A consumer brand for hobby electronics wants a small camera quadcopter with propeller guards for first-time pilots aged 14 and over. They fly it indoors and in calm gardens, watch the picture on a phone, and hit walls and land badly while they learn. They must be able to change the battery and take off the camera without tools, and to tell front from rear in the air at dusk.

The brand has it made under contract by a moulder and assembler of small electric toys. The maker's largest press takes a part 250 mm square. Its line works by hand with screwdrivers and small presses, and has no gauges for setting fits.

The craft must use the brand's existing pack: 3.7 V, 500 mAh, 42 x 25 x 9 mm, 15 g, 12.5 A at most. Its short lead ends in a two-pole plug rated 9 A, or 15 A in bursts.

| Need | Target or limit |
|---|---|
| Yearly volume | 300,000 |
| Size, ready to fly | 350 x 350 x 120 mm at most |
| Mass, ready to fly | 120 g |
| Hover on one pack, camera on | 6 minutes, at about 16 W |
| Full thrust, pack half empty | at least 1.3 times the weight |
| Flat wall at 1 m/s | blades don't touch it |
| Hard landing | 5 times the weight on one corner, either way up |
| Ground clearance under the camera | at least 20 mm |
| Radio | 2.4 GHz, EN 300 328, 50 m range |
| Surroundings | 0 to 40 °C, humid air, no rain |
| Factory cost, with pack, without transmitter | US$15 |

# The design

**What six minutes and a beginner ask for**

Six minutes from 500 mAh allows a mean of 5 A, with nothing left over. The rotors must therefore hover cheaply, and every gram counts. My estimate for this layout is 136 g, still to be weighed, so I size for that and not for the 120 g asked. The weight is 0.136 x 9.81 = 1.33 N. A hard landing puts 5 x 1.33 = 7 N on one leg or, upside down, on one rotor. A bump at 1 m/s carries 0.5 x 0.136 x 1² = 0.068 J.

**Large slow propellers, geared**

At equal thrust, ideal hover power falls as the propeller grows. A 60 mm propeller straight on the motor needs 135/60 = 2.25 times the power of a 135 mm one, which would leave about three minutes. The size limit would allow about 150 mm propellers on a 180 mm square. That saves a tenth of the power but lengthens every arm and guard when mass is already over. I settle on 134.8 mm propellers on a 162 mm square, with 27 mm between neighbouring tip circles.

Brushless motors would last longer, but four of them with their controllers would take too much of a US$15 product. The cost aim decides for 7 x 20 mm brushed coreless motors. At 2.1 A each gives (2.1 - 0.13) x 0.56 = 1.1 mNm. The propeller takes about 5.7 mNm at full throttle, so one spur stage of 10 to 57 teeth makes up the difference: 1.1 x 5.7 x 0.9 = 5.7 mNm.

After losses in winding, leads, transistors and cell, 2.122 V is left to turn the motor: 2.122 x 17,000 / 5.7 = 6,330 rpm. With a thrust coefficient of 0.11, each rotor lifts 0.11 x 1.225 x 105.5² x 0.1348⁴ = 0.5 N.

**One piece that sets each gear mesh**

If the two shells held motor and shaft, the mesh would depend on two large thin mouldings. Instead one small carrier holds the motor and both bushes, with centres at 10.08 mm. It is glass-filled PBT, which keeps its size when damp or warm. The gear is acetal and the pinion PA6, at module 0.3.

The line has no gauges, so every press ends on a stop. The 2 mm shaft bottoms in blind bores in the gear and in the propeller adapter. A 5 mm spacer tube then leaves 0.3 mm of end play. Lift pulls the lower bush onto its shoulder, and a landing upside down pushes the upper one onto its own. With 7 N sideways on the propeller's hub, the 1.8 mm end of the shaft sees 7 x 14.7 / 0.573 = 180 MPa. That is modest for hardened 420 steel, which yields above 1,000 MPa.

**A shell that is also the frame**

A flat frame under a loose cover would carry that cover as dead weight. Two X-shaped ABS halves, 0.95 mm thick and joined at mid-height, form hollow arms that carry load and hide the leads. Each half is about 195 mm square and fits the press. Vents, motor hoods and screw bosses all draw vertically, so the upper half needs no slides. It is fed at the middle of its crown, which keeps the flow to each pod equal.

Moulding the guards on would make a 315 mm part, too large for the press, and a broken guard would scrap the shell. They are separate.

**Guards that reach the wall first**

Full rings would add about 330 mm of rim to each rotor, or 330 x 6.1 mm² x 0.0009 = 1.8 g, over 7 g in all. A wall only needs stopping on the outside, so each guard is an arc of 104 degrees on three spokes. At the worst heading the rim still stands 9.2 mm outside the blade circle. Stopping 0.068 J in that distance means a peak of 2 x 0.068 / 0.0092 = 15 N. Polypropylene bends under this where ABS might crack. The spokes pass about 4.5 mm under the blade tips.

**Standing clear of the grass**

The camera hangs under the belly, tilted 7 degrees down. Four 60 mm legs leave 24 mm under it. The legs plug into sockets and take one screw each, so a snapped leg is a cheap spare. A load of 7 N at the foot's outer edge pulls on that screw with 7 x 38.3 / 14 = 19 N.

The camera clips on with barbs that slope both ways, so a pull frees it. Two lugs take the side loads, and one is keyed so that the camera can't go on backwards. Its 0.9 W video module has a finned heat sink over inlets in the housing.

**The pack, its door and 9 amps**

The pack slides in from the rear on two rails under the main board. Its door hangs on pins and opens with a fingertip. The knuckles' mouths face downward when shut, so a cell sliding backward can't push the door off.

Full throttle on a half-empty pack draws 4 x 2.1 + 0.35 = 8.75 A, too near the plug's 9 A to pass on an estimate. With all motors at their 2.5 A limit it is 10.35 A for a moment, within the pack's 12.5 A. Held there on a fresh pack, the plug could overheat beside the cell. The controller must therefore also add up the four motors' currents and keep their mean over any second to 9 - 0.35 = 8.65 A, by lowering all four alike. The model doesn't have this yet: it limits only each motor. That would leave 8.65 / 4 = 2.16 A for each, so a fresh pack loses some climb but still lifts as much as a half-empty one.

A small slide switch can't carry such currents, so it works two transistors which cut everything.

**Leads, lights and radio**

Each arm carries a motor pair and a light pair, pinched in slots of its cross webs. They end in keyed plugs on the board. The battery's socket hangs on a flying lead, so that it comes out of the doorway to be parted by hand. The board floats in four silicone grommets, which keep some of the motors' vibration from the motion sensor.

Orange covers light the front arms and green ones the rear. The aerial is a 31 mm wire, a quarter wave at 2.4 GHz, inside the plastic shell.

**Processes at 300,000 a year**

All structural plastic pieces are injection moulded. Arms are alike, so one leg, one guard and one carrier serve all four; the propellers need two hands, and the motors come in two senses. Shafts and spacers are headed from wire, and bushes are sintered bronze. Motors, cell, connectors, lens, video module and screws are bought.

**Building and mending it**

1. Build the four drives, the controller and the camera aside.
2. Put light covers, light boards, switch and drives into the lower shell, then the board, and plug in the leads.
3. Close the upper shell with 26 screws from below.
4. Add legs, guards, propellers, pack, door and camera.

Guards, legs and propellers come off singly. To open the shell, the legs and propellers must come off first: each leg hides a screw, and the propellers stand over the upper half.

**Check against the brief**

- Volume: moulding and heading suit 300,000 a year; the hand line's rate is to be tested.
- Size: met, 315 x 315 x 105 mm within 350 x 350 x 120 mm.
- Mass: missed, estimated 136 g against 120 g. Plugs, grommets, the heat sink and deep leg sockets add to it. Before release, 136 - 120 = 16 g must come out, mostly from the shells, legs and guards, and the thinner pieces must then still fill in the mould, stand the hard landing and hold a wall off the blades. The model doesn't have this yet: it still shows the pieces of the 136 g design. Or can the brand take 136 g, for which hover and thrust are worked out here?
- Hover: to be tested. The estimated 4.4 A is 16.3 W, and gives 0.5 / 4.4 x 60 = 6.8 minutes from a full pack to an empty one. Six minutes uses 88% of it.
- Thrust: 4 x 0.5 / 1.33 = 1.5 by calculation, to be tested.
- Wall: to be tested. The rim has 9.2 mm of room, but its hooked tips stand only 3.9 mm outside the blades and about 0.6 mm below them, so a guard that bends in must not rise. The wall pushes above the spokes' roots and tends to lift it: the rise must be worked out, and the tips lowered or moved out if it reaches 0.6 mm.
- Hard landing: to be tested. Upside down, a blade tip can touch first and bend the shaft with a longer lever than the hub does: at worst 7 x 67.4 / 0.573 = 820 MPa. Soft 420 would bend, and the model doesn't ask for hardening yet; it must.
- Ground clearance: met, 24 mm against 20 mm.
- Radio range and EN 300 328: to be tested.
- Surroundings: the temperatures of the motors, and of the battery plug held at 9 A, are to be tested at 40 °C. The plug must be shown to stay cool before release. Hover time and guards at 0 °C, and boards and gears in humid air, need tests too.
- Pack and camera without tools: met, as latch, clips and plugs part by hand.
- Front and rear at dusk: colours differ; visibility is to be tested.
- Cost: not costed, so US$15 isn't shown; parts and labour must be added up before release. The 48 screws are the labour to watch.

Weak spots still open:

- The rim's top lies level with the lowest edge of the blade tips, so an overhanging shelf can reach the blades. The rim must be made taller, except at its hooked tips, which have to pass under the blades.
- The battery plug can pass its 9 A rating until the controller limits the sum.
- At the top of its size band the motor's seat is 0.015 mm loose. A rib in the hood keeps the can from rising, but little then stops it turning: the seat must be made tighter.
- A free rotor can reach the current limit on a fresh pack, so the controller calls a rotor blocked only after 0.3 s there at under 60% duty. This is still to be tried.
- The gears aren't sealed against hair and dust. Trials must show whether they need a shield.

design.py (build123d, millimetres) builds the pieces and their assembly, and ends with product, the parts list, where each made piece names the folder of its shop programs. Its other words: bodies: what moves as one, the first standing still; joins: how the copies of a body hold; joints: a tree, each at 0 in the pose drawn; after: joints that move first; holds_by: the pair that keeps a setting, or hand, or load; lifts_off: kept on by its weight, or free to be pulled out; stops: copies that meet at the end of a range; couples: gears, screws, belts and cables; cables: drawn only; order: each copy with the way it comes from, and how far; show: about six seconds of the product at work; comes_out: pulls right out; limbs: a latch, tab or flap that bends as part of its piece; yearly: how many are made in a year; spec: the ratings, loads, sizes and flows of such a product; turn: leaves its place by turning; drives: what moves each axis; balances: it walks, flies, swims or balances; tolerances: datums, sizes and fits that matter, by piece. Part 1 of 3:

FILE: design.py
"""Camera quadcopter with propeller guards: four geared brushed drives in a moulded X shell."""

import math
from bisect import bisect
from functools import cache
from itertools import accumulate

from build123d import *


# The camera looks toward -y. In an arm's own frame u runs out along the arm and v across it; heights are from the floor.
ROTOR_SQUARE = 162
ROTOR_U = ROTOR_SQUARE / math.sqrt(2)
ARM_ANGLES = {"front left": -45, "rear left": 45, "rear right": 135, "front right": 225}
ROTOR_ANGLES = {"front left": 52, "rear left": 117, "rear right": 52, "front right": 139}
CLOCKWISE, ANTICLOCKWISE = ("front left", "rear right"), ("rear left", "front right")
ARMS = [Rot(0, 0, a) for a in ARM_ANGLES.values()]
DRAFT = 1

# Thread-forming screws for plastics, 1.4 mm
SCREW_D, SCREW_HEAD, SCREW_SHORT, SCREW_LONG = 1.4, 2.7, 5, 6
PILOT_D, CLEAR_D, BOSS_D, WELL_D, WELL_FLOOR = 1.1, 1.6, 3.2, 3, 1
FLANGE_D, BOARD_SCREW, LEG_SCREW = 4.5, (SCREW_D, 4), (1.7, 7)  # with flanged heads: (diameter, length)

# Shell: (u, v) of the seam, of the crown's edge and of the keel's edge, from the waist to the tip of a pod
WALL, SEAM = 0.95, 77
FLANK = [((24.5, 24.5), (14.2, 14.2), (13, 13)), ((31, 19.6), (22, 9.6), (22, 8.5)), ((40, 16.2), (33, 7.3), (34, 6.8)),
         ((50, 13.7), (46, 6), (47, 6)), ((60, 11.7), (58, 5.1), (59, 5.5)), ((70, 10.1), (69, 4.4), (70, 5.2)),
         ((80, 8.7), (80, 4), (80, 5)), ((89, 7.9), (89, 3.9), (89, 4.8)), ((96, 8.8), (96.5, 4.6), (96.5, 5.8)),
         ((103, 11.8), (104, 6.3), (104, 9)), ((110, 14.4), (110.5, 7.8), (110.5, 11.8)), ((117, 15), (116, 8.2), (116.5, 12.5)),
         ((124, 12.4), (120.3, 6.8), (122.5, 10.3)), ((129, 6.9), (123.2, 3.8), (126.6, 5.7)), ((130.8, 0), (124.2, 0), (128, 0))]
CROWN = [(0, 95.6), (21, 94.4), (45, 91), (70, 87.9), (93, 86.4), (115, 85.7), (140, 85)]  # (radius, height)
KEEL = [(0, 60), (20, 60.5), (40, 62.5), (56, 65), (72, 68), (87, 70.3), (100, 71.5), (115, 72), (140, 72)]
FLANK_ARC = 65
VENTS = [((55.6, 8.9), (50.6, 13.9)), ((59.8, 8.7), (55.8, 12.9)), ((63.8, 8.6), (60.8, 12))]
VENT_W, VENT_SILL = 1.7, 81.6
VENT_PANEL, PANEL_DEPTH, PANEL_SILL, PANEL_BOW = [(55, 7.5), (67, 7.3), (63, 14.5), (45.5, 17)], 0.25, 80.6, 0.5
WINDOW, WINDOW_SILL = [(102.6, 9), (108.6, 11.3), (107, 15.5), (101, 13.2)], 80.5
WINDOW_BEZEL, BEZEL = [(102.3, 8.1), (109.4, 10.9), (107.6, 16.6), (99.7, 13.6)], 0.7
BADGE_U, BADGE_D = 92.5, 6.4
HOOD_U, HOOD_D, HOOD_TOP, HOOD_DRAFT = 104.4, 10.8, 94.7, 5
HOOD_SLOTS, HOOD_SLOT_W, HOOD_SILL = (42, -42, 118, -118), 1.9, 87.4
SKIRT_TOP, SKIRT_FOOT, SKIRT_LEAN = 86.8, 83.5, 30
LEDGE_Z, LEDGE_R, LEDGE_FROM = 80.3, 11.6, 5
CUP_R, CUP_TIP_R, CUP_TIP_U, CUP_Z, CUP_DRAFT = 11, 5.4, 104, 65.3, 4
TIP_SCREW_U, TIP_BOSS_Z, TIP_FLOOR = ROTOR_U + 13.7, 68.8, 1.8
ARM_SCREWS = [(95.5, 4.4), (95.5, -4.4), (47, 7.6), (47, -7.6), (46.5, 0)]  # the last lies above the leg
# Where the arm is deep, the lower shell's bosses rise to meet the upper shell's, and their wells take a driver's sleeve
ROOT_JOINT, ROOT_WELL_D = SEAM + 5, 3.6
SWITCH_SCREWS = [(17, 34.8), (-17, 34.8)]
GUSSETS, RIB = [(33, 17), (64, 9.65)], 1  # (u, v) of the ears that locate the upper shell
# Slots in the arm's cross webs, each of which pinches a pair of leads under the rim: (u, v)
LEAD_SLOTS, LEAD_Z, LEAD_D = [(ARM_SCREWS[0][0], 0), (GUSSETS[1][0], 6.6), (ARM_SCREWS[-1][0], 3.8)], 75, 0.7

# Belly, battery bay and door
BELLY_Z, BELLY_TOP, BELLY_R = 51, 75, 5
BELLY_LOW, BELLY_HIGH = (18.5, -26.5, 29), (25, -33.6, 33.2)  # half width, front, rear
BELLY_LEAN = (BELLY_HIGH[2] - BELLY_LOW[2]) / (BELLY_TOP - BELLY_Z)
CELL, CELL_Y, CELL_Z = (25, 42, 9), -2, 54.4
BAY_HALF, BAY_FRONT, BAY_REAR, BAY_ROOF, BAY_WALL, RAIL_X = 12.75, -23.4, 24.7, 64.2, 5, 8
DOORWAY, DOOR_STOP = [(13.5, 49), (13.3, 63.8), (7, 68.5)], (8.2, 65.6)  # (x, z) up one side, and of the stop's corner
DOOR_T, DOOR_GAP, DOOR_SWING, LATCH_SWING = 1.2, 0.2, 160, 8
HINGE_Y, HINGE_Z, HINGE_D, HINGE_X, KNUCKLE_R, KNUCKLE_W, KNUCKLE_MOUTH, KNUCKLE_LIP = 27, 52.2, 2, 11.7, 2.3, 3, 1.8, 1.5
LATCH_X, LATCH_Y, LATCH_TOP, LATCH_T, LATCH_GAP, LATCH_TAB_Y = (3.6, 6.5), 22, 68.25, 1.8, 1.6, 38
BARB, BARB_Y, LATCH_Z = 0.8, 31, LATCH_TOP - 2 * LATCH_T - LATCH_GAP
PLINTH, PLINTH_Y, PLINTH_Z, SPRUE_D = (15, 26), 1, 45.5, 3
CLIP_X, CLIP_W, CLIP_T, CLIP_BARB, CLIP_CATCH = 4.6, 8, 0.9, 0.5, BELLY_Z + WALL
LUG, LUG_Y, KEY_X = (12.7, 1.2, 3.5), 10.5, 3  # the camera's lugs in the plinth, and the rib that keys the front one

# Electrics
BOARD, BOARD_T, BOARD_Z, BOARD_R = (38, 40), 1, 68.2, 3
BOARD_HOLES, BOARD_HOLE_D = [(12, 17), (-12, 17), (-12, -17), (12, -15)], 3.8  # one is out of square, so that the board fits one way only
GROMMET_D, GROMMET_LIP, GROMMET_SQUEEZE, POST_D, POST_SLEEVE_D = 5.4, 1, 0.12, 4.6, 2.8
POST_TOP = BOARD_Z + BOARD_T + GROMMET_LIP
# Keyed sockets on the board: (across the poles, along them, height)
MOTOR_SOCKET, LEAD_SOCKET, CAMERA_HEADER, PLUG_GRIP = (3.5, 4.5, 4.6), (3.2, 4.2, 4.6), (3.2, 5.5, 4.6), 1.5
MOTOR_PITCH, LEAD_PITCH, POWER_PITCH = 1.5, 1.25, 2
SOCKET_X, MOTOR_SOCKET_Y, LIGHT_SOCKET_Y, SWITCH_SOCKET_AT, CAMERA_HEADER_AT = 17, 8.5, 2.9, (-6.6, 18), (6, -18)
POWER_SOCKET, POWER_Y, POWER_GRIP, POWER_LEAD_D = (3.4, 6.2, 7), 18, 5.5, 1.4  # on a flying lead; lies on the cell, its mouth toward the door
POWER_PAD_Y, POWER_LANE_X, POWER_LOOP_Y = 13.4, 6.7, 9  # where that lead is soldered, passes the board's edge, and turns
AERIAL_PAD, AERIAL_D, AERIAL_L, AERIAL_H = (-4, -18.6), 0.8, 31, 14
CAMERA_SOCKET, CAMERA_AT, SOCKET_EAR, CAMERA_GRIP = (3.2, 6, 6), (18.2, 8, 50.5), 0.8, 5.5
SWITCH, SWITCH_Y, SWITCH_Z, SWITCH_TRAVEL, KNOB = (8.6, 3.6, 3.5), 28.7, 74.6, 2, 1.5  # SS-12D00
SWITCH_BOARD, SWITCH_DROP, SWITCH_LEADS = (16, 8, 1), 0.9, [(-2.5, -2.3), (2.5, -2.3)]

# Lights
LIGHT_U, LIGHT_Z, LIGHT_TILT, LIGHT_L, LIGHT_W, LIGHT_H, LIGHT_WALL = 71, 70.4, 10.5, 32, 8.6, 6.6, 0.95
LIGHT_TAB, LIGHT_PIN_X, LIGHT_PIN_D, LIGHT_HOLE_D = (3.6, 4, 1), 17.4, 1.2, 1.4
LIGHT_BOARD, LIGHT_LEADS = (38.4, 5, 0.8), [(-12.4, 1.1), (-12.4, -1.1)]

# Drive: one spur stage, 10 to 57
MODULE, PINION_TEETH, GEAR_TEETH, SHIFT, BACKLASH, CENTRE_PLAY = 0.3, 10, 57, 0.35, 0.05, 0.03
CENTRES = MODULE * (PINION_TEETH + GEAR_TEETH) / 2 + CENTRE_PLAY
MOTOR_D, MOTOR_L, MOTOR_SHAFT_D, MOTOR_SHAFT_L = 7, 20, 1, 3.8  # coreless 720
CARRIER_Z, CARRIER_T, CARRIER_H, CARRIER_PLAY, TOWER_D = 70.2, 1.2, 14.2, 0.3, 7.4
SLEEVE_D, SLEEVE_H, MOTOR_FLOOR, MOTOR_GRIP, MOTOR_SEAT = 8.8, 8, 0.8, 2.9, 6.95
GEAR_Z, GEAR_W, GEAR_WEB, GEAR_HUB_D, GEAR_HUB_H, GEAR_FLOOR = 67.3, 2, 0.9, 3.8, 5.2, 0.7
PINION_W, PINION_FLOOR = 3.2, 0.5
PINION_Z = CARRIER_Z + MOTOR_FLOOR - MOTOR_SHAFT_L - PINION_FLOOR
SHAFT_D, SHAFT_L, SHAFT_CHAMFER, KNURL_L, END_PLAY = 2, 27, 0.2, 4, 0.3
TIP_D, TIP_L = 1.8, 6  # thinner, so that its knurl passes the bushes
PRESS, BUSH_PRESS = 0.04, 0.05  # under a knurl; round a bush
BUSH_BAND, MOTOR_BAND = [-0.04, 0.04], [-0.02, 0.065]  # under and over, on their seats in the carrier
LOWER_BUSH_D, UPPER_BUSH_D, BUSH_BORE, BUSH_L = 5.1, 5.8, 2.03, 2  # they go in from either end: lift presses the lower one, and weight the upper one, onto its shoulder
SHAFT_Z, LOWER_BUSH_Z, SPACER_Z = GEAR_Z + GEAR_FLOOR, GEAR_Z + GEAR_HUB_H + END_PLAY, CARRIER_Z + CARRIER_H
SPACER_D, SPACER_BORE, SPACER_L = 4, 2.1, 5
ADAPTER_Z, STEM_D, STEM_H, STEM_FLAT, FLAT_H = SPACER_Z + SPACER_L, 3.7, 11.6, 1.35, 4.5
ADAPTER_BORE = SHAFT_Z + SHAFT_L - ADAPTER_Z  # gear and adapter seat on the shaft's ends, which sets the end play

# Propeller, from the foot of its adapter: (radius, y and height of the leading edge, y and height of the trailing edge, thickness, camber)
HUB_D, HUB_FOOT, HUB_H = 5.5, 0.2, 14.3
BLADE = [(0, 3.5, 13.8, -3.5, 13.8, 1.6, 0.5), (4, 4.3, 14.6, -4.2, 12.8, 1.5, 0.6), (9, 5.8, 15.1, -7.6, 10.6, 1.2, 1),
         (14, 6.5, 15.2, -11.3, 8.6, 1.1, 1.3), (25, 6.4, 15.1, -10.2, 9.5, 1, 1.2), (45, 5.9, 14.9, -7.5, 11.4, 0.95, 0.9),
         (64, 5.3, 14.7, -4.9, 12.9, 0.9, 0.6), (67.4, 4.2, 14.6, -3.8, 13.2, 0.85, 0.4)]
BLADE_EDGE = 0.6

# Guard, from its seat on the rotor's axis
GUARD_Z, PEG_AT, PEG_D, PEG_L = 86, (5.4, 8.2), 2, 3
GUARD_SCREW_R = 11.5  # 2.2 inboard, on a boss of its own beside the screw at the tip
GUARD_EYE_D, GUARD_EYE_H, GUARD_LUG_H, GUARD_PLATE = 4.8, 2.8, 3.3, (4, 2)
RIM_CENTRE, RIM_R, RIM_SPAN, RIM_H, SPOKE_ANGLE = 11, 68, 52, 14.6, 38
GUARD_RISE = [(0, 1.4), (14, 1.4), (28, 2), (42, 4.5), (55, 8.9), (66, 14.1), (RIM_R, RIM_H)]  # spokes' middle line over the distance from the rim's centre

# Leg: (height, half width, inner u, outer u, fullness)
LEG = [(0, 6.8, 79.6, 90.8, 2.6), (1.2, 6.7, 79.4, 90.5, 2.6), (3, 4.4, 79.3, 87.3, 2.5), (6, 3.6, 78.7, 85.5, 2.4), (14, 3.6, 76.1, 83, 2.4),
       (25, 3.8, 71.1, 78.7, 2.4), (35, 4.1, 64.5, 73.3, 2.4), (41, 4.4, 58.3, 69.2, 2.5), (45, 4.6, 51.5, 66.2, 2.6), (48, 4.8, 44.5, 63.8, 2.7),
       (52, 5, 38.5, 60.5, 2.8), (56, 5.2, 35.4, 56.6, 2.9), (60, 5.3, 34.8, 52.5, 3)]
LEG_WALL, LEG_LEAN, LEG_FULL, LEG_TOP = 1.2, 3, LEG[-1][4], LEG[-1][0]
LEG_SPIGOT, LEG_SCREW_U = (4.2, 34.9, 50.6, 5), 38.5  # half width, inner u, outer u, height
LEG_ROOF, LEG_LEDGE, LEG_PULL, LEG_PILOT_D, LEG_CLEAR_D, LEG_BOSS_D = 2.2, 1.8, 60, 1.35, 1.9, 3.8
# Corners of the leg's ribs, seen along the mould's pull: (along the leg, across it, level of the next rib's edge)
LEG_RIBS = [(24, 3, 74.6), (18, -3.1, 74.6), (12, 3.2, 74.6), (6, -3.4, 74.4), (0, 3.7, 73.4), (-7, -4, 71.2), (-14, 4.3, 69.5), (-22, -4.6, 69.5)]
LEG_GROOVE = (7, 55, 0.9)  # from, to, share of the width
GROOVE_ENDS, GROOVE_DEPTH, LEG_SPINE = (4, 14), 0.3, 2.4

# Camera, along its axis from the nose's seam: (distance, half width, height above, depth below, fullness)
CAMERA = [(0, 12, 10, 10.2, 2.5), (10, 12, 8.9, 9.8, 2.8), (22, 11.7, 7.5, 8.8, 3.1), (34, 11.1, 6.1, 7.4, 3.2), (47, 10, 4.6, 5.6, 3.2)]
CAMERA_Y, CAMERA_Z, CAMERA_TILT, CAMERA_TAIL, CAMERA_WALL = -25, 34.5, 7, 5, 1
NOSE_L, NOSE_STEP, BARREL_D, BARREL_L, LENS_D, RING_D, RING_T = 7, 0.25, 12.6, 8.6, 6.4, 11, 1
NOSE_SCREWS, NOSE_LIP = [(8, 4), (-8, 4)], 1.7
CASE_SCREWS, STRAP_X, STRAP_HALF, STRAP_T = [(38.5, 4.6), (38.5, -4.6)], 17, 8.3, 1.2
MODULE_BOARD, MODULE_X, MODULE_Z, SENSOR, LEAD_X = (29, 13, 0.8), 20.5, -2.4, 8, 31
FINS, FIN_PITCH, FIN_W, VENT_SLOT, OUTLETS, OUTLET_SILL = 7, 2.8, 11, 1.2, (27.5, 30, 32.5, 35), 3  # the module's heat sink and the vents

CARRIER_R = CUP_R + (CARRIER_Z - CUP_Z) * math.tan(math.radians(CUP_DRAFT)) - WALL - CARRIER_PLAY
UP = (Align.CENTER, Align.CENTER, Align.MIN)
LIGHT_PLACE = Pos(LIGHT_U, 0, LIGHT_Z) * Rot(0, -LIGHT_TILT, 0)
CAMERA_PLACE = Pos(0, CAMERA_Y, CAMERA_Z) * Rot(CAMERA_TILT, 0, 0) * Rot(0, 0, 90)
NOSE_PLACE = CAMERA_PLACE * Location(Plane((0, 0, 0), x_dir=(0, -1, 0), z_dir=(-1, 0, 0)))
LEG_PLANE = Plane((0, 0, 0), x_dir=(0, 0, 1), z_dir=(1, 0, 0))


# ---------------------------------------------------------------- features that many pieces share

def lean(height, degrees=DRAFT):
    return abs(height) * math.tan(math.radians(degrees))


def stud(d, start, end, spots=((0, 0),), draft=DRAFT, mode=Mode.ADD):
    """Round bosses or holes from one height to another, d across at the end and wider by their draft at the start."""
    ends = sorted([(start, d / 2 + lean(end - start, draft)), (end, d / 2)])
    with Locations(*[(x, y, ends[0][0]) for x, y in spots]):
        if draft:
            Cone(ends[0][1], ends[1][1], abs(end - start), align=UP, mode=mode)
        else:
            Cylinder(d / 2, abs(end - start), align=UP, mode=mode)


def pad(xs, ys, start, end, draft=DRAFT, r=0, mode=Mode.ADD):
    """A rectangular pad, rib or pocket, of these sizes at the end and wider by its draft at the start."""
    faces = []
    for z, more in ((start, lean(end - start, draft)), (end, 0)):
        with BuildSketch(Plane((sum(xs) / 2, sum(ys) / 2, z))) as outline:
            sizes = abs(xs[1] - xs[0]) + 2 * more, abs(ys[1] - ys[0]) + 2 * more
            RectangleRounded(*sizes, r + more) if r else Rectangle(*sizes)
        faces.append(outline.sketch)
    if draft:
        extrude(faces[1], amount=start - end, taper=-draft, mode=mode) if r else add(Solid.make_loft([f.wire() for f in faces], ruled=True), mode=mode)
    else:
        extrude(faces[0], amount=end - start, mode=mode)


def about(middle, width):
    return middle - width / 2, middle + width / 2


def on_arms(shape):
    return [arm * solid for arm in ARMS for solid in shape.solids()]


def between(table, x):
    """The value at x of a table of (x, value) rows."""
    k = min(max(bisect([row[0] for row in table], x), 1), len(table) - 1)
    (x0, y0), (x1, y1) = table[k - 1], table[k]
    return y0 + (y1 - y0) * (x - x0) / (x1 - x0)


def even(rows, count):
    """Rows at even steps, on curves that pass through the given ones and never overshoot them."""
    steps = [math.hypot(b[0] - a[0], max(abs(v - u) for u, v in zip(a[1:], b[1:]))) for a, b in zip(rows, rows[1:])]
    rates = [[(v - u) / h for u, v in zip(a, b)] for a, b, h in zip(rows, rows[1:], steps)]
    slopes = [rates[0], *([2 * p * q / (p + q) if p * q > 0 else 0 for p, q in zip(a, b)] for a, b in zip(rates, rates[1:])), rates[-1]]
    out = []
    for i in range(count):
        s, k = i * sum(steps) / (count - 1), 0
        while k < len(steps) - 1 and s > steps[k]:
            s, k = s - steps[k], k + 1
        t, h = s / steps[k], steps[k]
        out.append([(1 + 2 * t) * (1 - t) ** 2 * a + t * (1 - t) ** 2 * h * p + t * t * (3 - 2 * t) * b + t * t * (t - 1) * h * q
                    for a, b, p, q in zip(rows[k], rows[k + 1], slopes[k], slopes[k + 1])])
    return out


def arch(x, half, flat, crown, n, draft):
    """Half an oval across X from the level flat to the level crown. n: 2 an ellipse, 3 full. Its sides lean in by the draft."""
    high = crown - flat
    inward = min(lean(high, draft), 0.6 * half)
    turns = [k * math.pi / 200 for k in range(201)]
    rise = [abs(math.sin(t)) ** (2 / n) if 0 < k < 200 else 0 for k, t in enumerate(turns)]
    fine = [Vector(x, (half - inward * r) * math.copysign(abs(math.cos(t)) ** (2 / n), math.cos(t)), flat + high * r) for t, r in zip(turns, rise)]
    run = [0, *accumulate((b - a).length for a, b in zip(fine, fine[1:]))]
    spots = [(bisect(run, s := run[-1] * k / 12) - 1, s) for k in range(1, 12)]
    points = [fine[0], *(fine[i] + (fine[i + 1] - fine[i]) * ((s - run[i]) / (run[i + 1] - run[i])) for i, s in spots), fine[-1]]
    ways = [Vector(0, -inward, way * high).normalized() * (run[-1] / 12) for way in (1, -1)]
    return Edge.make_spline(points, ways, parameters=list(range(13)), scale=False)


def dee(*sizes):
    side = arch(*sizes)
    return Wire([side, Edge.make_line(side @ 1, side @ 0)])


def domed(row, depth):
    """Rows that close a half body over depth, from its tip to the full section."""
    x, half, flat, crown, n = row
    return [(x + depth * (1 - math.sqrt(1 - f * f)), half * f, flat, flat + (crown - flat) * f, n) for f in (0.15, 0.3, 0.45, 0.6, 0.75, 0.87, 0.95, 1)]


def half_body(rows, count, draft=2, at=Plane.XY):
    """A smooth solid along X through rows (x, half width, level of its flat side, level of its crown, fullness)."""
    return Solid.make_loft([at * dee(*row, draft) for row in even(rows, count)])


# ---------------------------------------------------------------- the shell's skin

def flank_point(k, degrees, side):
    """A point of the flank above (side 1) or below (-1) the seam, which sweeps along an arc to the edge of the crown or keel."""
    last = len(FLANK) - 1
    row = FLANK[abs(k) if k <= last else 2 * last - k]
    seam, edge = Vector(row[0]), Vector(row[1] if side > 0 else row[2])
    rise = math.sin(math.radians(degrees)) / math.sin(math.radians(FLANK_ARC))
    inward = 0.88 * (1 - math.cos(math.radians(degrees))) / (1 - math.cos(math.radians(FLANK_ARC))) + 0.12 * rise
    p = seam + (edge - seam) * inward
    x, y = (p.Y, p.X) if k < 0 else (p.X, -p.Y) if k > last else (p.X, p.Y)
    return Vector(x, y, SEAM + (between(CROWN if side > 0 else KEEL, edge.length) - SEAM) * rise)


def contour(degrees, side, depth, level=None):
    """A line round all four arms, depth under the flank."""
    points = []
    for k in range(len(FLANK)):
        along = flank_point(k + 1, degrees, side) - flank_point(k - 1, degrees, side)
        inward = along.cross(flank_point(k, degrees + 1, side) - flank_point(k, degrees - 1, side)).normalized() * side
        p = flank_point(k, degrees, side) + inward * depth
        points.append(Vector(p.X, p.Y, level or p.Z))
    points += [Vector(p.X, -p.Y, p.Z) for p in points[-2::-1]]
    steps = [math.dist(a[0], b[0]) for a, b in zip(FLANK, FLANK[1:])]
    line = Edge.make_spline(points, [Vector(1, -1).normalized(), Vector(-1, -1).normalized()], parameters=[0, *accumulate(steps + steps[::-1])], scale=False)
    return Wire([line.rotate(Axis.Z, angle) for angle in ARM_ANGLES.values()])


@cache
def skin(side, depth=0):
    """The X-shaped half body: lofted flanks, topped by the turned crown or keel."""
    arcs = (0, 15, 30, 45, 60, 76)
    lines = [contour(a, side, depth, None if a else SEAM) for a in arcs]
    lid = contour(arcs[-1], side, depth, SEAM + 25 * side)
    flanks = Solid(Shell([Face(lines[0]), *Shell.make_loft(lines).faces(), *Shell.make_loft([lines[-1], lid], ruled=True).faces(), Face(lid)]))
    profile = [(r, z - side * depth) for r, z in (CROWN if side > 0 else KEEL)]
    with BuildPart() as body:
        with BuildSketch(Plane.XZ.rotated((0, 0, 10))):
            with BuildLine():
                Spline(profile, tangents=[(1, 0), (1, 0)])
                Polyline(profile[-1], (profile[-1][0], SEAM - side), (0, SEAM - side), profile[0])
            make_face()
        revolve(axis=Axis.Z)
        add(flanks, mode=Mode.INTERSECT)
    return body.part


def shell_screws():
    """Where the bosses of the two shells meet, but for those at the tips."""
    return [tuple((arm * Pos(u, v, ROOT_JOINT if u < LIGHT_U else SEAM)).position) for arm in ARMS for u, v in ARM_SCREWS] + [(x, y, SEAM) for x, y in SWITCH_SCREWS]


# ---------------------------------------------------------------- upper shell

def guard_ledge(wall):
    """The step that is taken from the pod under the guard."""
    with BuildPart() as ledge:
        pad((ROTOR_U + LEDGE_FROM - wall, ROTOR_U + 20), (-20, 20), HOOD_TOP, LEDGE_Z - wall, draft=3)
        stud(2 * (LEDGE_R - wall) - 0.5, LEDGE_Z - 1 - wall, HOOD_TOP + 1, [(ROTOR_U, 0)], draft=1, mode=Mode.SUBTRACT)
    return ledge.part


def hood(wall):
    with BuildPart() as cap:
        stud(HOOD_D - 2 * wall, LEDGE_Z + 2 - wall, HOOD_TOP - wall, [(HOOD_U, 0)], draft=HOOD_DRAFT)
        fillet(cap.edges().sort_by(Axis.Z)[-1], 1.3 - wall)
        if not wall:  # the skirt that blends it into the pod
            stud(HOOD_D + 2 * lean(HOOD_TOP - SKIRT_TOP, HOOD_DRAFT), SKIRT_FOOT, SKIRT_TOP, [(HOOD_U, 0)], draft=SKIRT_LEAN)
    return cap.part


def guard_seats():
    return [(ROTOR_U + PEG_AT[0], v) for v in (PEG_AT[1], -PEG_AT[1])], [(ROTOR_U + GUARD_SCREW_R, 0)]


@cache
def upper_form():
    """The outside of the upper shell."""
    pegs, screw = guard_seats()
    with BuildPart() as seats:
        stud(PEG_D + 1.8, LEDGE_Z - 0.5, GUARD_Z, pegs)
        stud(BOSS_D - 0.4, LEDGE_Z - 0.5, GUARD_Z, screw, draft=0.6)
        stud(BADGE_D, between(CROWN, BADGE_U) - 0.6, between(CROWN, BADGE_U) + 0.35, [(BADGE_U, 0)], draft=10)
        add(hood(0))
    with BuildPart() as form:
        add(skin(1))
        add(on_arms(guard_ledge(0)), mode=Mode.SUBTRACT)
        add(on_arms(seats.part))
    return form.part


@cache
def upper_room():
    """The inside of the upper shell, with its screw bosses, cored up to the skin, the collars that hold the carriers down, and the ribs that keep the motors in."""
    pegs, screw = guard_seats()
    with BuildPart() as bosses:
        add(guard_ledge(WALL))
        stud(BOSS_D + 2, LEDGE_Z, SEAM - 1, [(TIP_SCREW_U + 0.6, 0)])
        stud(BOSS_D + 0.2, GUARD_Z + 1, LEDGE_Z - WALL - 0.4, screw)
        stud(PEG_D + 2, GUARD_Z + 1, GUARD_Z - PEG_L - 1.5, pegs)
        stud(TOWER_D + 2.4, GUARD_Z + 1, SPACER_Z - 1.2, [(ROTOR_U, 0)])
        stud(TOWER_D - 0.1, SPACER_Z - 1.3, GUARD_Z + 1, [(ROTOR_U, 0)], draft=6, mode=Mode.SUBTRACT)
        with Locations((ROTOR_U, 0, SPACER_Z)), PolarLocations(UPPER_BUSH_D / 2 + 0.2, 3):  # crush ribs on the tower's top
            Box(1, 0.5, 2, align=(Align.MIN, Align.CENTER, Align.MIN))
        pad((HOOD_U + 1.8, HOOD_U + HOOD_D / 2), about(0, RIB), HOOD_TOP, CARRIER_Z + MOTOR_FLOOR + MOTOR_L + 0.25)
    with BuildPart() as middle:
        for x, y, z in shell_screws():
            ceiling = max(point.Z for point, _ in skin(1, WALL).find_intersection_points(Axis((x, y, SEAM), (0, 0, 1))))
            stud(BOSS_D - 0.3, CROWN[0][1], z if z > SEAM else z - 1, [(x, y)], draft=0.55)
            stud(PILOT_D - 2 * lean(ceiling - z - 2, 0.55), z - 1, ceiling - 0.3, [(x, y)], draft=0.55, mode=Mode.SUBTRACT)
        pad(about(0, 8), about(SWITCH_Y - SWITCH_BOARD[2] / 2, RIB), CROWN[0][1], SWITCH_Z + SWITCH_BOARD[1] / 2 - SWITCH_DROP, draft=0.6)
    with BuildPart() as room:
        add(skin(1, WALL))
        add(on_arms(hood(WALL)))
        add(on_arms(bosses.part) + middle.solids(), mode=Mode.SUBTRACT)
    return room.part


def bowed(corners, bow):
    """The outline of a sunk panel, with bowed sides and round corners."""
    with BuildSketch() as outline:
        with BuildLine():
            for a, b in zip(corners, corners[1:] + corners[:1]):
                SagittaArc(a, b, -bow)
        make_face()
        fillet(vertices(), 0.8)
    return outline.sketch


@cache
def upper_openings():
    """Vents, windows, slots and holes, all formed from above."""
    pegs, screw = guard_seats()
    with BuildPart() as panel:
        extrude(Pos(0, 0, PANEL_SILL) * bowed(VENT_PANEL, PANEL_BOW), amount=12, dir=(0, 0, 1))
        with Locations(Pos(VENT_PANEL[0][0] + 1, 0, PANEL_SILL + 0.05 + 60) * Rot(90, 0, 0)):
            Cylinder(60, 40, mode=Mode.INTERSECT)
        extrude(Pos(0, 0, WINDOW_SILL - BEZEL) * bowed(WINDOW_BEZEL, PANEL_BOW / 2), amount=6, dir=(0, 0, 1))
        add(ARMS[1] * skin(1, PANEL_DEPTH), mode=Mode.SUBTRACT)
        with BuildSketch(Plane.XY.offset(VENT_SILL)):
            for inner, outer in VENTS:
                SlotCenterPoint((Vector(inner) + Vector(outer)) / 2, outer, VENT_W)
        extrude(amount=10, taper=-DRAFT)
        with BuildSketch(Plane.XY.offset(WINDOW_SILL)):
            Polygon(*WINDOW, align=None)
            fillet(vertices(), 0.7)
        extrude(amount=5.5, taper=-2)
    slots = [Pos(HOOD_U, 0) * Rot(0, 0, a) * Pos(HOOD_D / 2 + 0.3, 0) for a in HOOD_SLOTS]
    with BuildPart() as surrounds:
        with BuildSketch(Plane.XY.offset(HOOD_SILL - 0.5)):
            with Locations(*slots):
                Rectangle(3, HOOD_SLOT_W + 2 * BEZEL)
        extrude(amount=HOOD_TOP - HOOD_SILL + 1, taper=-0.6)
        stud(HOOD_D - 2 * PANEL_DEPTH, SKIRT_FOOT, HOOD_TOP + 0.01, [(HOOD_U, 0)], draft=HOOD_DRAFT, mode=Mode.SUBTRACT)
    with BuildPart() as holes:
        add([panel.part, panel.part.mirror(Plane.XZ), surrounds.part])
        with BuildSketch(Plane.XY.offset(HOOD_SILL)):
            with Locations(*slots):
                RectangleRounded(3.4, HOOD_SLOT_W, 0.5)
        extrude(amount=HOOD_TOP - HOOD_SILL + 1, taper=-0.6)
        stud(SPACER_D + 0.7, GUARD_Z + 1, SPACER_Z - 0.5, [(ROTOR_U, 0)])
        stud(PEG_D + 0.15, GUARD_Z + 1, GUARD_Z - PEG_L - 0.5, pegs, draft=0.6)
        stud(PILOT_D - 0.05, GUARD_Z + 1, GUARD_Z - SCREW_SHORT, screw, draft=0.6)
        stud(CLEAR_D, LEDGE_Z + 0.1, LEDGE_Z - 0.3, [(TIP_SCREW_U, 0)])
        stud(PILOT_D, LEDGE_Z, SEAM, [(TIP_SCREW_U, 0)], draft=0.6)
        stud(BADGE_D - 1.2, between(CROWN, BADGE_U) + 1, between(CROWN, BADGE_U) + 0.1, [(BADGE_U, 0)], draft=10)
    return on_arms(holes.part)


@cache
def light_posts():
    """Blades that hold the light boards and covers on their seats."""
    with BuildPart() as posts:
        top = LIGHT_TAB[2] + LIGHT_BOARD[2]
        for x in (LIGHT_PIN_X, -LIGHT_PIN_X):
            u, _, z = (LIGHT_PLACE * Pos(x, 0, top)).position
            pad(about(u, 0.8), about(0, 3), between(CROWN, u) - WALL / 2, z - 1, draft=0.55)
        split(bisect_by=Plane(LIGHT_PLACE).offset(top))
    return on_arms(posts.part)


def make_upper_shell():
    with BuildPart() as shell:
        add(upper_form())
        add(upper_room(), mode=Mode.SUBTRACT)
        add(upper_openings(), mode=Mode.SUBTRACT)
        add(light_posts())
    return shell.part


# ---------------------------------------------------------------- lower shell

def teardrop(z, inset, shift=0):
    """The gear cup's outline round the gear and the motor at the height z, inset from its outside."""
    more = lean(z - CUP_Z, CUP_DRAFT) - inset
    big, small, reach = CUP_R + more, CUP_TIP_R + more, ROTOR_U - CUP_TIP_U
    sine = (big - small) / reach
    cosine = math.sqrt(1 - sine * sine)
    a, b = ((x - r * sine + shift, r * cosine) for x, r in ((ROTOR_U, big), (CUP_TIP_U, small)))
    with BuildSketch() as outline:
        with BuildLine():
            ThreePointArc(a, (ROTOR_U + big + shift, 0), (a[0], -a[1]))
            Line((a[0], -a[1]), (b[0], -b[1]))
            ThreePointArc((b[0], -b[1]), (CUP_TIP_U - small + shift, 0), b)
            Line(b, a)
        make_face()
    return outline.sketch


def gear_cup(wall):
    with BuildPart() as cup:
        extrude(Pos(0, 0, CUP_Z + wall) * teardrop(CUP_Z + wall, wall), amount=7.6 + 0.3 * wall, dir=(0, 0, 1), taper=-CUP_DRAFT)
        fillet(cup.edges().group_by(Axis.Z)[0], 1.7 - wall)
    return cup.part


def belly(wall):
    with BuildPart() as tub:
        for z, (half, front, rear) in ((BELLY_Z + wall, BELLY_LOW), (BELLY_TOP, BELLY_HIGH)):
            inset = wall * (0.75 if z < BELLY_TOP else 1.05)
            with BuildSketch(Plane((0, (front + rear) / 2, z))):
                RectangleRounded(2 * (half - inset), rear - front - 2 * inset, BELLY_R - inset)
        loft(ruled=True)
        fillet(tub.edges().group_by(Axis.Z)[0], 2 - wall)
    return tub.part


def leg_spigot(grow, start, end):
    """The tapered plug on the leg's top, or its socket."""
    half, inner, outer, _ = LEG_SPIGOT
    with BuildPart() as spigot:
        more = [(z, grow - lean(z - LEG_TOP, 1.5)) for z in (start, end)]
        loft([Face(LEG_PLANE * dee(z, half + m, inner - m, outer + m, LEG_FULL, LEG_LEAN)) for z, m in more], ruled=True)
    return spigot.part


def rear_wall(z, depth=0):
    """(y, z) of a point depth inside the belly's rear face."""
    return BELLY_LOW[2] + (z - BELLY_Z) * BELLY_LEAN - depth, z


def door_blank(gap):
    """The doorway's outline, less a gap, from the bay's mouth to the outside."""
    with BuildPart() as blank:
        with BuildSketch(Plane.XZ.offset(-BAY_REAR)):
            Polygon(*DOORWAY, *[(-x, z) for x, z in DOORWAY[::-1]], align=None)
            if gap:
                offset(amount=-gap)
        extrude(amount=BAY_REAR - BELLY_HIGH[2] - 1)
    return blank.part


def plinth():
    """The hollow, notched foot under the belly that the camera stands against."""
    with BuildPart() as foot:
        pad(about(0, PLINTH[0]), about(PLINTH_Y, PLINTH[1]), BELLY_Z, PLINTH_Z, r=1.5)
        pad(about(0, PLINTH[0] - 2), about(PLINTH_Y, PLINTH[1] - 2), PLINTH_Z, BELLY_Z, r=0.6, mode=Mode.SUBTRACT)
        with Locations(*[(0, PLINTH_Y + y, PLINTH_Z) for y in (-8.5, -3.5, 3.5, 8.5)]):
            Box(PLINTH[0] + 2, 2, 1.2, align=UP, mode=Mode.SUBTRACT)
        with Locations((0, PLINTH_Y, PLINTH_Z)):
            Box(2, PLINTH[1] + 2, 1.2, align=UP, mode=Mode.SUBTRACT)
        pad(about(KEY_X, RIB), (PLINTH_Y - PLINTH[1] / 2 + 0.5, PLINTH_Y - LUG_Y + 1), BELLY_Z, PLINTH_Z)
        stud(SPRUE_D, BELLY_Z, PLINTH_Z, [(0, PLINTH_Y)], draft=1.5)  # the sprue's stub
        pad(about(0, 12), (BAY_REAR - 1.6, BAY_REAR - 0.08), BELLY_Z, PLINTH_Z + 1.5)  # the open door's stop
    return foot.solids()


@cache
def risers():
    """The tops of the screw bosses that stand above the seam."""
    with BuildPart() as tops:
        stud(ROOT_WELL_D + 1.5, SEAM, ROOT_JOINT, [(x, y) for x, y, z in shell_screws() if z > SEAM], draft=0.6)
    return tops.solids()


@cache
def lower_form():
    """The outside of the lower shell."""
    _, half, inner, outer, _ = LEG[-1]
    with BuildPart() as fittings:
        add(gear_cup(0))
        stud(WELL_D + 1.9, SEAM - 1.5, TIP_BOSS_Z, [(TIP_SCREW_U, 0)], draft=0.6)
        pad((ROTOR_U + CUP_R, TIP_SCREW_U - WELL_D / 2), about(0, 3.2), KEEL[-1][1] + 0.5, TIP_BOSS_Z + 0.3)
        loft([Face(LEG_PLANE * dee(LEG_TOP + up, half + more, inner - 4.5, outer + more, LEG_FULL, LEG_LEAN)) for up, more in ((0, 0.3), (5.2, 0.7))], ruled=True)
    with BuildPart() as form:
        add(skin(-1))
        add(belly(0))
        add(on_arms(fittings.part) + plinth() + risers())
        x, y, z = CAMERA_AT
        pad(about(x, CAMERA_SOCKET[0] + 2), about(y, CAMERA_SOCKET[1] + 2), z + 12, z, r=1)
    return form.part


@cache
def lower_room():
    """The inside of the lower shell, with screw wells, leg sockets, webs, battery bay and the posts of the board."""
    socket_top = LEG_TOP + LEG_SPIGOT[3]
    with BuildPart() as arm:
        stud(WELL_D + 1.8, CUP_Z, SEAM + 1, [(TIP_SCREW_U, 0)], draft=0.6)
        pad((TIP_SCREW_U, TIP_SCREW_U + 4), about(0, 4), CUP_Z, SEAM + 1, draft=0.6)
        add(leg_spigot(1.1, LEG_TOP, socket_top + 1))
        stud(LEG_BOSS_D, LEG_TOP, socket_top + LEG_SCREW[1] - LEG_ROOF + 1.6, [(LEG_SCREW_U, 0)])
        pad(about(LEG_SPIGOT[1] - 0.7, RIB - 0.1), about(0, 2 * GUSSETS[0][1] - 5), LEG_TOP, 66.5, draft=0.6)
        for (u, v), start in zip(GUSSETS, (GUSSETS[0][1] - 1.8, LIGHT_W / 2 + 0.7)):
            for side in (1, -1):
                pad(about(u, RIB), (side * start, side * (v + 4)), LEG_TOP, SEAM + 1, draft=0.6)
        for (u, _), (_, v) in zip(LEAD_SLOTS[::2], ARM_SCREWS[::2]):
            pad(about(u, RIB - 0.1), about(0, 2 * v), LEG_TOP, SEAM + 1, draft=0.6)
        for angle in (45, -45, 100, -100):  # the carrier's seats, each with a crush rib that centres it
            seat, rib = ((Pos(ROTOR_U, 0) * Rot(0, 0, angle) * Pos(r, 0)).position for r in (CUP_R - 0.6, CARRIER_R + 0.5))
            stud(2.2, CUP_Z, CARRIER_Z, [(seat.X, seat.Y)])
            stud(1 - 2 * lean(2, 3), CARRIER_Z, CARRIER_Z + 2, [(rib.X, rib.Y)], draft=3)
        stud(2.6, CUP_Z, CARRIER_Z, [(CUP_TIP_U - CUP_TIP_R + 0.8, 0)])
        stud(1 - 2 * lean(2, 3), CARRIER_Z, CARRIER_Z + 2, [(CUP_TIP_U - CUP_TIP_R + CUP_R - CARRIER_R - 0.5, 0)], draft=3)
    with BuildPart() as seats:
        for x in (LIGHT_PIN_X, -LIGHT_PIN_X):
            u, _, z = (LIGHT_PLACE * Pos(x, 0, 0)).position
            pad(about(u, LIGHT_TAB[0]), about(0, LIGHT_TAB[1]), z - 4, z + 1)
        split(bisect_by=Plane(LIGHT_PLACE), keep=Keep.BOTTOM)
    with BuildPart() as bay:  # the cell's ramped rails and flared side walls
        pad(about(RAIL_X, 0.9), (BAY_FRONT - 0.5, BAY_REAR + 0.2), BELLY_Z, CELL_Z)
        with BuildSketch(Plane.YZ):
            Polygon((BAY_REAR - 4.2, CELL_Z), (BAY_REAR + 0.6, CELL_Z - 1.6), (BAY_REAR + 0.6, CELL_Z), align=None)
        extrude(amount=RAIL_X + 1, mode=Mode.SUBTRACT)
        with BuildSketch(Plane.XY.offset(CELL_Z + BAY_WALL)):
            inside = [(BAY_HALF, BAY_FRONT + 2), (BAY_HALF, BOARD_HOLES[0][1] + 2), (DOORWAY[0][0] + 0.2, BAY_REAR - 1.1)]
            Polygon(*[(x + 0.9, y) for x, y in inside], *inside[::-1], align=None)
        extrude(amount=BELLY_Z - CELL_Z - BAY_WALL, taper=-0.6)
    with BuildPart() as middle:
        for x, y, z in shell_screws():
            stud(ROOT_WELL_D + 1.8 if z > SEAM else WELL_D + 1.6, BELLY_Z, SEAM + 1, [(x, y)], draft=0.6)
        pad(about(0, 2 * RAIL_X + 2), (BAY_FRONT - 0.9, BAY_FRONT), BELLY_Z, CELL_Z + BAY_WALL)
        add([bay.part, bay.part.mirror(Plane.YZ)])
        for side in (1, -1):  # the hinge's cheeks, and the guides of the switch board
            pad((side * (BAY_HALF + 0.2), side * (DOORWAY[0][0] + 1.5)), (BAY_REAR - 1.6, HINGE_Y + 4), BELLY_Z, HINGE_Z + 2)
            guide = SWITCH_BOARD[0] / 2 + 1.1
            pad((side * (guide - 2.1), side * guide), (SWITCH_Y - 2.1, SWITCH_Y + 1.3), DOOR_STOP[1] - 1, SEAM - 1, draft=0.6)
            pad((side * (guide - 1), side * (guide - 0.05)), (SWITCH_Y, SWITCH_Y + 9), DOOR_STOP[1] - 1, SEAM - 1, draft=0.6)
        for x, y in BOARD_HOLES:  # brackets that carry the board and keep the cell down
            pad(about(x, POST_D + 0.2), about(y, POST_D + 0.2), BELLY_Z, BAY_ROOF + 1.2, draft=0.6)
        stud(POST_D, BAY_ROOF + 0.5, BOARD_Z - GROMMET_LIP, BOARD_HOLES)
        stud(POST_SLEEVE_D - 0.06, BOARD_Z - GROMMET_LIP, POST_TOP - 0.3, BOARD_HOLES, draft=0.6)
        stud(POST_SLEEVE_D - 0.06 - 2 * lean(0.3, 30), POST_TOP - 0.3, POST_TOP, BOARD_HOLES, draft=30)
        x, y, z = CAMERA_AT
        pad(about(x, CAMERA_SOCKET[0] + 1.8), about(y, CAMERA_SOCKET[1] + 1.8), BELLY_Z, z + CAMERA_SOCKET[2])
    with BuildPart() as room:
        add(skin(-1, WALL))
        add([belly(WALL), *on_arms(gear_cup(WALL))])
        add(on_arms(arm.part) + on_arms(seats.part) + middle.solids(), mode=Mode.SUBTRACT)
    return room.part


@cache
def lower_openings():
    """Wells, sockets, light windows, the slots under the brackets and the doorway, all formed from below."""
    with BuildPart() as arm:
        stud(WELL_D, CUP_Z + 3, SEAM - TIP_FLOOR, [(TIP_SCREW_U, 0)], draft=0.6)
        stud(CLEAR_D, SEAM - 3, SEAM, [(TIP_SCREW_U, 0)], draft=0)
        add(leg_spigot(0.08, LEG_TOP - 1, LEG_TOP + LEG_SPIGOT[3]))
        stud(LEG_PILOT_D - 0.05, LEG_TOP + 4, LEG_TOP + LEG_SPIGOT[3] + LEG_SCREW[1] - LEG_ROOF + 0.7, [(LEG_SCREW_U, 0)], draft=0.6)
        with BuildSketch(Plane((LIGHT_U, 0, LIGHT_Z - 12))):
            SlotOverall(LIGHT_L * math.cos(math.radians(LIGHT_TILT)) + 0.4, LIGHT_W + 0.3)
        extrude(amount=16.5)
        extrude(Pos(0, 0, CUP_Z - 1) * teardrop(CUP_Z, 2.4), amount=1.15, dir=(0, 0, 1))
    with BuildPart() as window:  # under a bracket; its edges slope, so that the cell's corners can't catch
        long, inner, outer = POST_D / 2 + 0.4, BOARD_HOLES[0][0] - POST_D / 2 - 0.4, BAY_HALF + 0.05
        with BuildSketch(Plane.XY.offset(BAY_ROOF + 0.6)):
            side = [(outer, long), (outer - 0.4, long + 1.5), (inner, long + 1.5)]
            Polygon(*side, *[(x, -y) for x, y in side[::-1]], align=None)
        extrude(amount=BELLY_Z - BAY_ROOF - 1.6, taper=-0.6)
        with BuildSketch(Plane.YZ):
            Polygon((-2 * long, BAY_ROOF), (long - 2, BAY_ROOF), (long + 2, BAY_ROOF + 1.2), (-2 * long, BAY_ROOF + 1.2), align=None)
        extrude(amount=2 * BAY_HALF, mode=Mode.SUBTRACT)
    with BuildPart() as middle:
        for x, y, z in shell_screws():
            stud(ROOT_WELL_D if z > SEAM else WELL_D, LEG_TOP - 1, z - WELL_FLOOR, [(x, y)], draft=0.6)
            stud(CLEAR_D, z - 3, z, [(x, y)], draft=0)
        add([Pos(0, y) * (window.part if x > 0 else window.part.mirror(Plane.YZ)) for x, y in BOARD_HOLES])
        for side in (1, -1):
            pad((side * (CLIP_X - CLIP_T - 0.8), side * (CLIP_X + 0.05)), about(PLINTH_Y, CLIP_W + 0.2), BELLY_Z - 1, CLIP_CATCH + 0.5, draft=0)
            pad((side * (HINGE_X - KNUCKLE_W / 2 - 0.5), side * (DOORWAY[1][0] + 0.05)), (HINGE_Y - KNUCKLE_R - 1, HINGE_Y - 1.5), BELLY_Z - 1, CELL_Z + 1, draft=0.6)
        (x, y, z), (a, b, c) = CAMERA_AT, CAMERA_SOCKET
        pad(about(x, a + 0.15), about(y, b + 0.15), z - 1, z + c, draft=0.6)
    with BuildPart() as stop:  # a foot of each of the switch's guides stays, as the door's stop
        x, z = DOOR_STOP
        with BuildSketch(Plane.YZ.offset(x)):
            Polygon((0, z), rear_wall(z, DOOR_T + 0.1), rear_wall(SEAM, DOOR_T + 0.1), (0, SEAM), align=None)
        extrude(amount=DOORWAY[0][0] - x)
    with BuildPart() as doorway:
        add(door_blank(0))
        add([stop.part, stop.part.mirror(Plane.YZ)], mode=Mode.SUBTRACT)
    return on_arms(arm.part) + middle.solids() + doorway.solids()

@cache
def lower_pockets():
    """Pilot holes, notches, the leads' slots and the slot of the switch board, all formed from above."""
    with BuildPart() as slots:
        for u, v in LEAD_SLOTS:
            for side in (1, -1) if v else (1,):
                pad(about(u, RIB + 0.3), about(side * v, 2 * LEAD_D), SEAM + 1, LEAD_Z - LEAD_D / 2 - 0.05, draft=0.6)
    with BuildPart() as pockets:
        stud(PILOT_D - 0.05, POST_TOP, POST_TOP - BOARD_SCREW[1] - 0.7, BOARD_HOLES, draft=0.6)
        for side in (1, -1):
            pad((side * (HINGE_X - KNUCKLE_W / 2 - 0.4), side * (DOORWAY[0][0] + 0.05)), about(HINGE_Y, HINGE_D + 0.1), DOORWAY[-1][1], HINGE_Z, draft=0.6)
        pad(about(0, SWITCH_BOARD[0] + 0.2), (SWITCH_Y - SWITCH_BOARD[2] - 0.12, SWITCH_Y + 0.08), SEAM + 1, SWITCH_Z - SWITCH_BOARD[1] / 2 - SWITCH_DROP, draft=0.5)
        pad(about(0, KNOB + SWITCH_TRAVEL + 0.8), (SWITCH_Y + 2, SWITCH_Y + 8), SEAM + 1, SWITCH_Z - KNOB / 2 - 0.3)
        (x, y, z), (a, b, c) = CAMERA_AT, CAMERA_SOCKET
        pad(about(x, a + 0.2), about(y, b + 2 * SOCKET_EAR + 0.3), SEAM, z + c)
    return on_arms(slots.part) + pockets.solids()


@cache
def lower_lugs():
    """The door's hinge pins, and the ears that locate the upper shell."""
    with BuildPart() as ears:
        for u, v in GUSSETS:
            for side in (1, -1):
                pad(about(u, RIB - 0.06), (side * (v - 1.6), side * v), SEAM, SEAM + 1.2)
    with BuildPart() as pins:
        with Locations(*[Pos(side * (HINGE_X + 0.5), HINGE_Y, HINGE_Z) * Rot(0, 90, 0) for side in (1, -1)]):
            Cylinder(HINGE_D / 2, KNUCKLE_W + 1.2)
    return on_arms(ears.part) + pins.solids()


def make_lower_shell():
    with BuildPart() as shell:
        add(lower_form())
        add(lower_room(), mode=Mode.SUBTRACT)
        add(lower_openings(), mode=Mode.SUBTRACT)
        add(lower_pockets(), mode=Mode.SUBTRACT)
        add(lower_lugs())
    return shell.part


# ---------------------------------------------------------------- battery door

def knuckle_bores():
    """The bores for the shell's pins. Their mouths face down: shut, the door can't drop off them; it snaps on when it stands open."""
    with BuildPart() as bore:
        with BuildSketch(Plane.YZ.offset(HINGE_X - KNUCKLE_W / 2 - 0.6)):
            with Locations((HINGE_Y, HINGE_Z)):
                Circle(HINGE_D / 2 + 0.1)
                mouth = [(KNUCKLE_MOUTH / 2, 0), (KNUCKLE_MOUTH / 2, -1), (HINGE_D / 2 + 0.15, -KNUCKLE_LIP), (HINGE_D / 2 + 0.15, -KNUCKLE_R)]
                Polygon(*mouth, *[(-y, z) for y, z in mouth[::-1]], align=None)
        extrude(amount=KNUCKLE_W + 1)
    return [bore.part, bore.part.mirror(Plane.YZ)]


def latch_plan():
    """The latch from above: two hairpins, between which the battery's lead passes, and one tab."""
    inner, outer = LATCH_X
    with BuildSketch() as plan:
        side = [(inner, BARB_Y), (inner + 0.1, LATCH_Y), (outer - 0.1, LATCH_Y), (outer, BARB_Y), (outer - 1.5, LATCH_TAB_Y)]
        Polygon(*side, *[(-x, y) for x, y in side[::-1]], align=None)
    return plan.sketch


def make_battery_door():
    heel, top, upper, outer = HINGE_Z - HINGE_D / 2, DOORWAY[-1][1], LATCH_TOP - LATCH_T, LATCH_X[1]
    with BuildPart() as latch:  # its tab is pressed down
        with BuildSketch(Plane.YZ):
            root, barb = rear_wall(LATCH_Z, 0.3)[0], top + BARB
            Polygon((root, LATCH_Z), (root, LATCH_Z + LATCH_T), (LATCH_Y + LATCH_T, LATCH_Z + LATCH_T + 0.1), (LATCH_Y + LATCH_T, upper - 0.3), (BARB_Y - 2.8, upper - 0.08), (BARB_Y + 1, upper),
                    (LATCH_TAB_Y, LATCH_TOP - DOOR_T), (LATCH_TAB_Y, LATCH_TOP - 0.1), (BARB_Y, LATCH_TOP), (BARB_Y, barb), (BARB_Y - 0.4, barb), (BARB_Y - 2.8, LATCH_TOP - 0.04),
                    (LATCH_Y, LATCH_TOP - 0.4), (LATCH_Y, LATCH_Z + 0.1), align=None)
        extrude(amount=outer + 1, both=True)
        extrude(latch_plan(), amount=SEAM, dir=(0, 0, 1), mode=Mode.INTERSECT)
    with BuildPart() as door:
        with BuildSketch(Plane.YZ):
            Polygon(rear_wall(heel, DOOR_T), rear_wall(heel, 0.3), rear_wall(heel + 0.5), rear_wall(top), rear_wall(top, DOOR_T), align=None)
        extrude(amount=BAY_HALF + 1, both=True)
        add(door_blank(DOOR_GAP), mode=Mode.INTERSECT)
        with BuildSketch(Plane.YZ.offset(HINGE_X), Plane.YZ.offset(-HINGE_X)):
            with Locations((HINGE_Y, HINGE_Z)):
                Circle(KNUCKLE_R)
                Rectangle(KNUCKLE_R, KNUCKLE_R, align=(Align.MIN, Align.MIN))
            with Locations((HINGE_Y, HINGE_Z - KNUCKLE_LIP)):
                Rectangle(2 * KNUCKLE_R, KNUCKLE_R, align=(Align.CENTER, Align.MAX), mode=Mode.SUBTRACT)
        extrude(amount=KNUCKLE_W / 2, both=True)
        add(knuckle_bores(), mode=Mode.SUBTRACT)
        for side in (1, -1):  # ribs over the knuckles that keep the cell forward
            for y, thick, low, high in ((rear_wall(CELL_Z + 1.2, 0.1)[0], DOOR_T + 0.1, 1.2, 6), (CELL_Y + CELL[1] / 2 + 0.4, DOOR_T - 0.1, 1.4, 4)):
                with BuildSketch(Plane.XZ.offset(-y)), Locations((side * HINGE_X, CELL_Z + low)):
                    Rectangle(thick, high - low, align=(Align.CENTER, Align.MIN))
            loft(ruled=True)
        with BuildSketch(Plane.YZ):  # the lug that meets the shell's stop
            stop = [Vector(BAY_REAR - 0.06 - HINGE_Y, PLINTH_Z + z - HINGE_Z).rotate(Axis.Z, DOOR_SWING) + Vector(HINGE_Y, HINGE_Z) for z in (1.6, 3)]
            Polygon(rear_wall(stop[1].Y - 0.4, 0.3), tuple(stop[1])[:2], tuple(stop[0])[:2], rear_wall(stop[0].Y + 0.4, 0.3), align=None)
        extrude(amount=4, both=True)
        pad(about(0, 2 * outer + 0.8), (LATCH_Y, LATCH_TAB_Y), top + 1, LATCH_Z + LATCH_T, draft=0, mode=Mode.SUBTRACT)
        add(latch.part)
    return door.part


# ---------------------------------------------------------------- legs

def leg_body(depth=0):
    rows = []
    for k, (z, half, inner, outer, n) in enumerate(LEG):
        if depth:
            below, above = LEG[max(k - 1, 3)], LEG[min(max(k, 3) + 1, len(LEG) - 1)]
            half, outer = (half, outer) if k > 2 else (LEG[3][1], LEG[3][3] + 0.3 * (LEG[3][0] - z))
            half, inner, outer = half - depth + 0.05, inner - 1, outer - depth * math.hypot(1, (above[3] - below[3]) / (above[0] - below[0]))
        rows.append((z - 0.5 * (k == 0 and depth > 0), half, inner, outer, n))
    return half_body(rows, 44, LEG_LEAN, LEG_PLANE)


def leg_groove():
    """The long recess in the leg's outer face, round a raised spine."""
    low, high, share = LEG_GROOVE
    rows, sections = even(LEG, 80), []
    for k in range(25):
        z = (low + high) / 2 - (high - low) / 2 * math.cos(math.radians(10 + 160 * k / 24))
        half, inner, outer, n = (between([(row[0], row[i]) for row in rows], z) for i in range(1, 5))
        across = share * math.sqrt(1 - max(1 - (z - low) / GROOVE_ENDS[0], 1 - (high - z) / GROOVE_ENDS[1], 0) ** 2)
        u, v = inner + (outer - inner) * (1 - across ** n) ** (1 / n), across * (half - lean(outer - inner, LEG_LEAN))
        side = [(u - 0.9, v * 0.7), (u + 1.5, v * 1.5), (outer + 2, v * 1.5)]
        sections.append(Wire.make_polygon([(x, y, z) for x, y in side] + [(x, -y, z) for x, y in side[::-1]]))
    with BuildPart() as groove:
        add(Solid.make_loft(sections))
        add(leg_body(GROOVE_DEPTH), mode=Mode.SUBTRACT)
        with BuildSketch(Plane.YZ.offset(LEG[-1][2])):
            with Locations((0, (low + high) / 2)):
                SlotOverall(high - low - 5, LEG_SPINE, rotation=90)
        extrude(amount=60, mode=Mode.SUBTRACT)
    return groove.part


@cache
def leg_form():
    with BuildPart() as form:
        add(leg_body())
        add(leg_groove(), mode=Mode.SUBTRACT)
        add(leg_spigot(0, LEG_TOP, LEG_TOP + LEG_SPIGOT[3]))
    return form.part


@cache
def leg_room():
    """The channel on the leg's inner side with its zigzag of ribs against twisting."""
    half, inner, outer, high = LEG_SPIGOT
    with BuildPart() as ribs:
        for (*start, level), (*end, _) in zip(LEG_RIBS, LEG_RIBS[1:]):
            run = Vector(end) - Vector(start)
            with BuildSketch(Plane(Rot(0, LEG_PULL, 0) * Pos(Vector(*start, level) + run / 2))):
                Rectangle(run.length, 0.95, rotation=math.degrees(math.atan2(run.Y, run.X)))
            extrude(amount=12, taper=-0.6)
    with BuildPart() as room:
        add(leg_body(LEG_WALL))
        split(bisect_by=Plane.XY.offset(LEG_TOP - LEG_LEDGE), keep=Keep.BOTTOM)
        extrude(Face(LEG_PLANE * dee(LEG_TOP - LEG_LEDGE - 0.5, half - LEG_WALL + 0.1, inner - 3, outer - 1.5, LEG_FULL, LEG_LEAN)), amount=high + LEG_LEDGE + 0.5 - LEG_ROOF, dir=(0, 0, 1))
        add(ribs.part, mode=Mode.SUBTRACT)
    return room.part


def leg_hole():
    """The screw's square hole in the spigot's roof, in two parts: the cavity forms the first, and the core, on a ramp, the second."""
    top, (near, far), parts = LEG_TOP + LEG_SPIGOT[3], about(LEG_SCREW_U, LEG_CLEAR_D), []
    ramp = lambda drop: (far - lean(drop, LEG_PULL - 2), top - drop)
    for corners in ([(near, top), (near, top - lean(LEG_CLEAR_D, 92 - LEG_PULL))], [ramp(LEG_ROOF), (far, top - LEG_ROOF)]):
        with BuildPart() as hole:
            with BuildSketch(Plane.XZ):
                Polygon((far, top), *corners, align=None)
            extrude(amount=LEG_CLEAR_D / 2, both=True)
        parts.append(hole.part)
    return parts


def make_leg():
    with BuildPart() as leg:
        add(leg_form())
        add([*leg_room().solids(), *leg_hole()], mode=Mode.SUBTRACT)
    return leg.part


# ---------------------------------------------------------------- guards and propellers

def oval(centre, heading, width, height):
    """An upright oval section across a level heading."""
    return Wire(Edge.make_ellipse(height / 2, width / 2, Plane(centre, x_dir=(0, 0, 1), z_dir=heading)))


def spoke(root, angle):
    centre = Vector(RIM_CENTRE, 0)
    tip = centre + Vector(RIM_R, 0).rotate(Axis.Z, angle)
    sections, rise = [], even(GUARD_RISE, 40)
    for k in range(11):
        p = Vector(root) + (tip - Vector(root)) * (k / 10)
        sections.append(oval((p.X, p.Y, between(rise, (p - centre).length)), tip - Vector(root), 2.5 - 0.1 * k, 3.2 + 0.9 * math.sin(k * math.pi / 7) * (k < 7) - 0.09 * k - 0.5 * (k == 0)))
    return Solid.make_loft(sections)
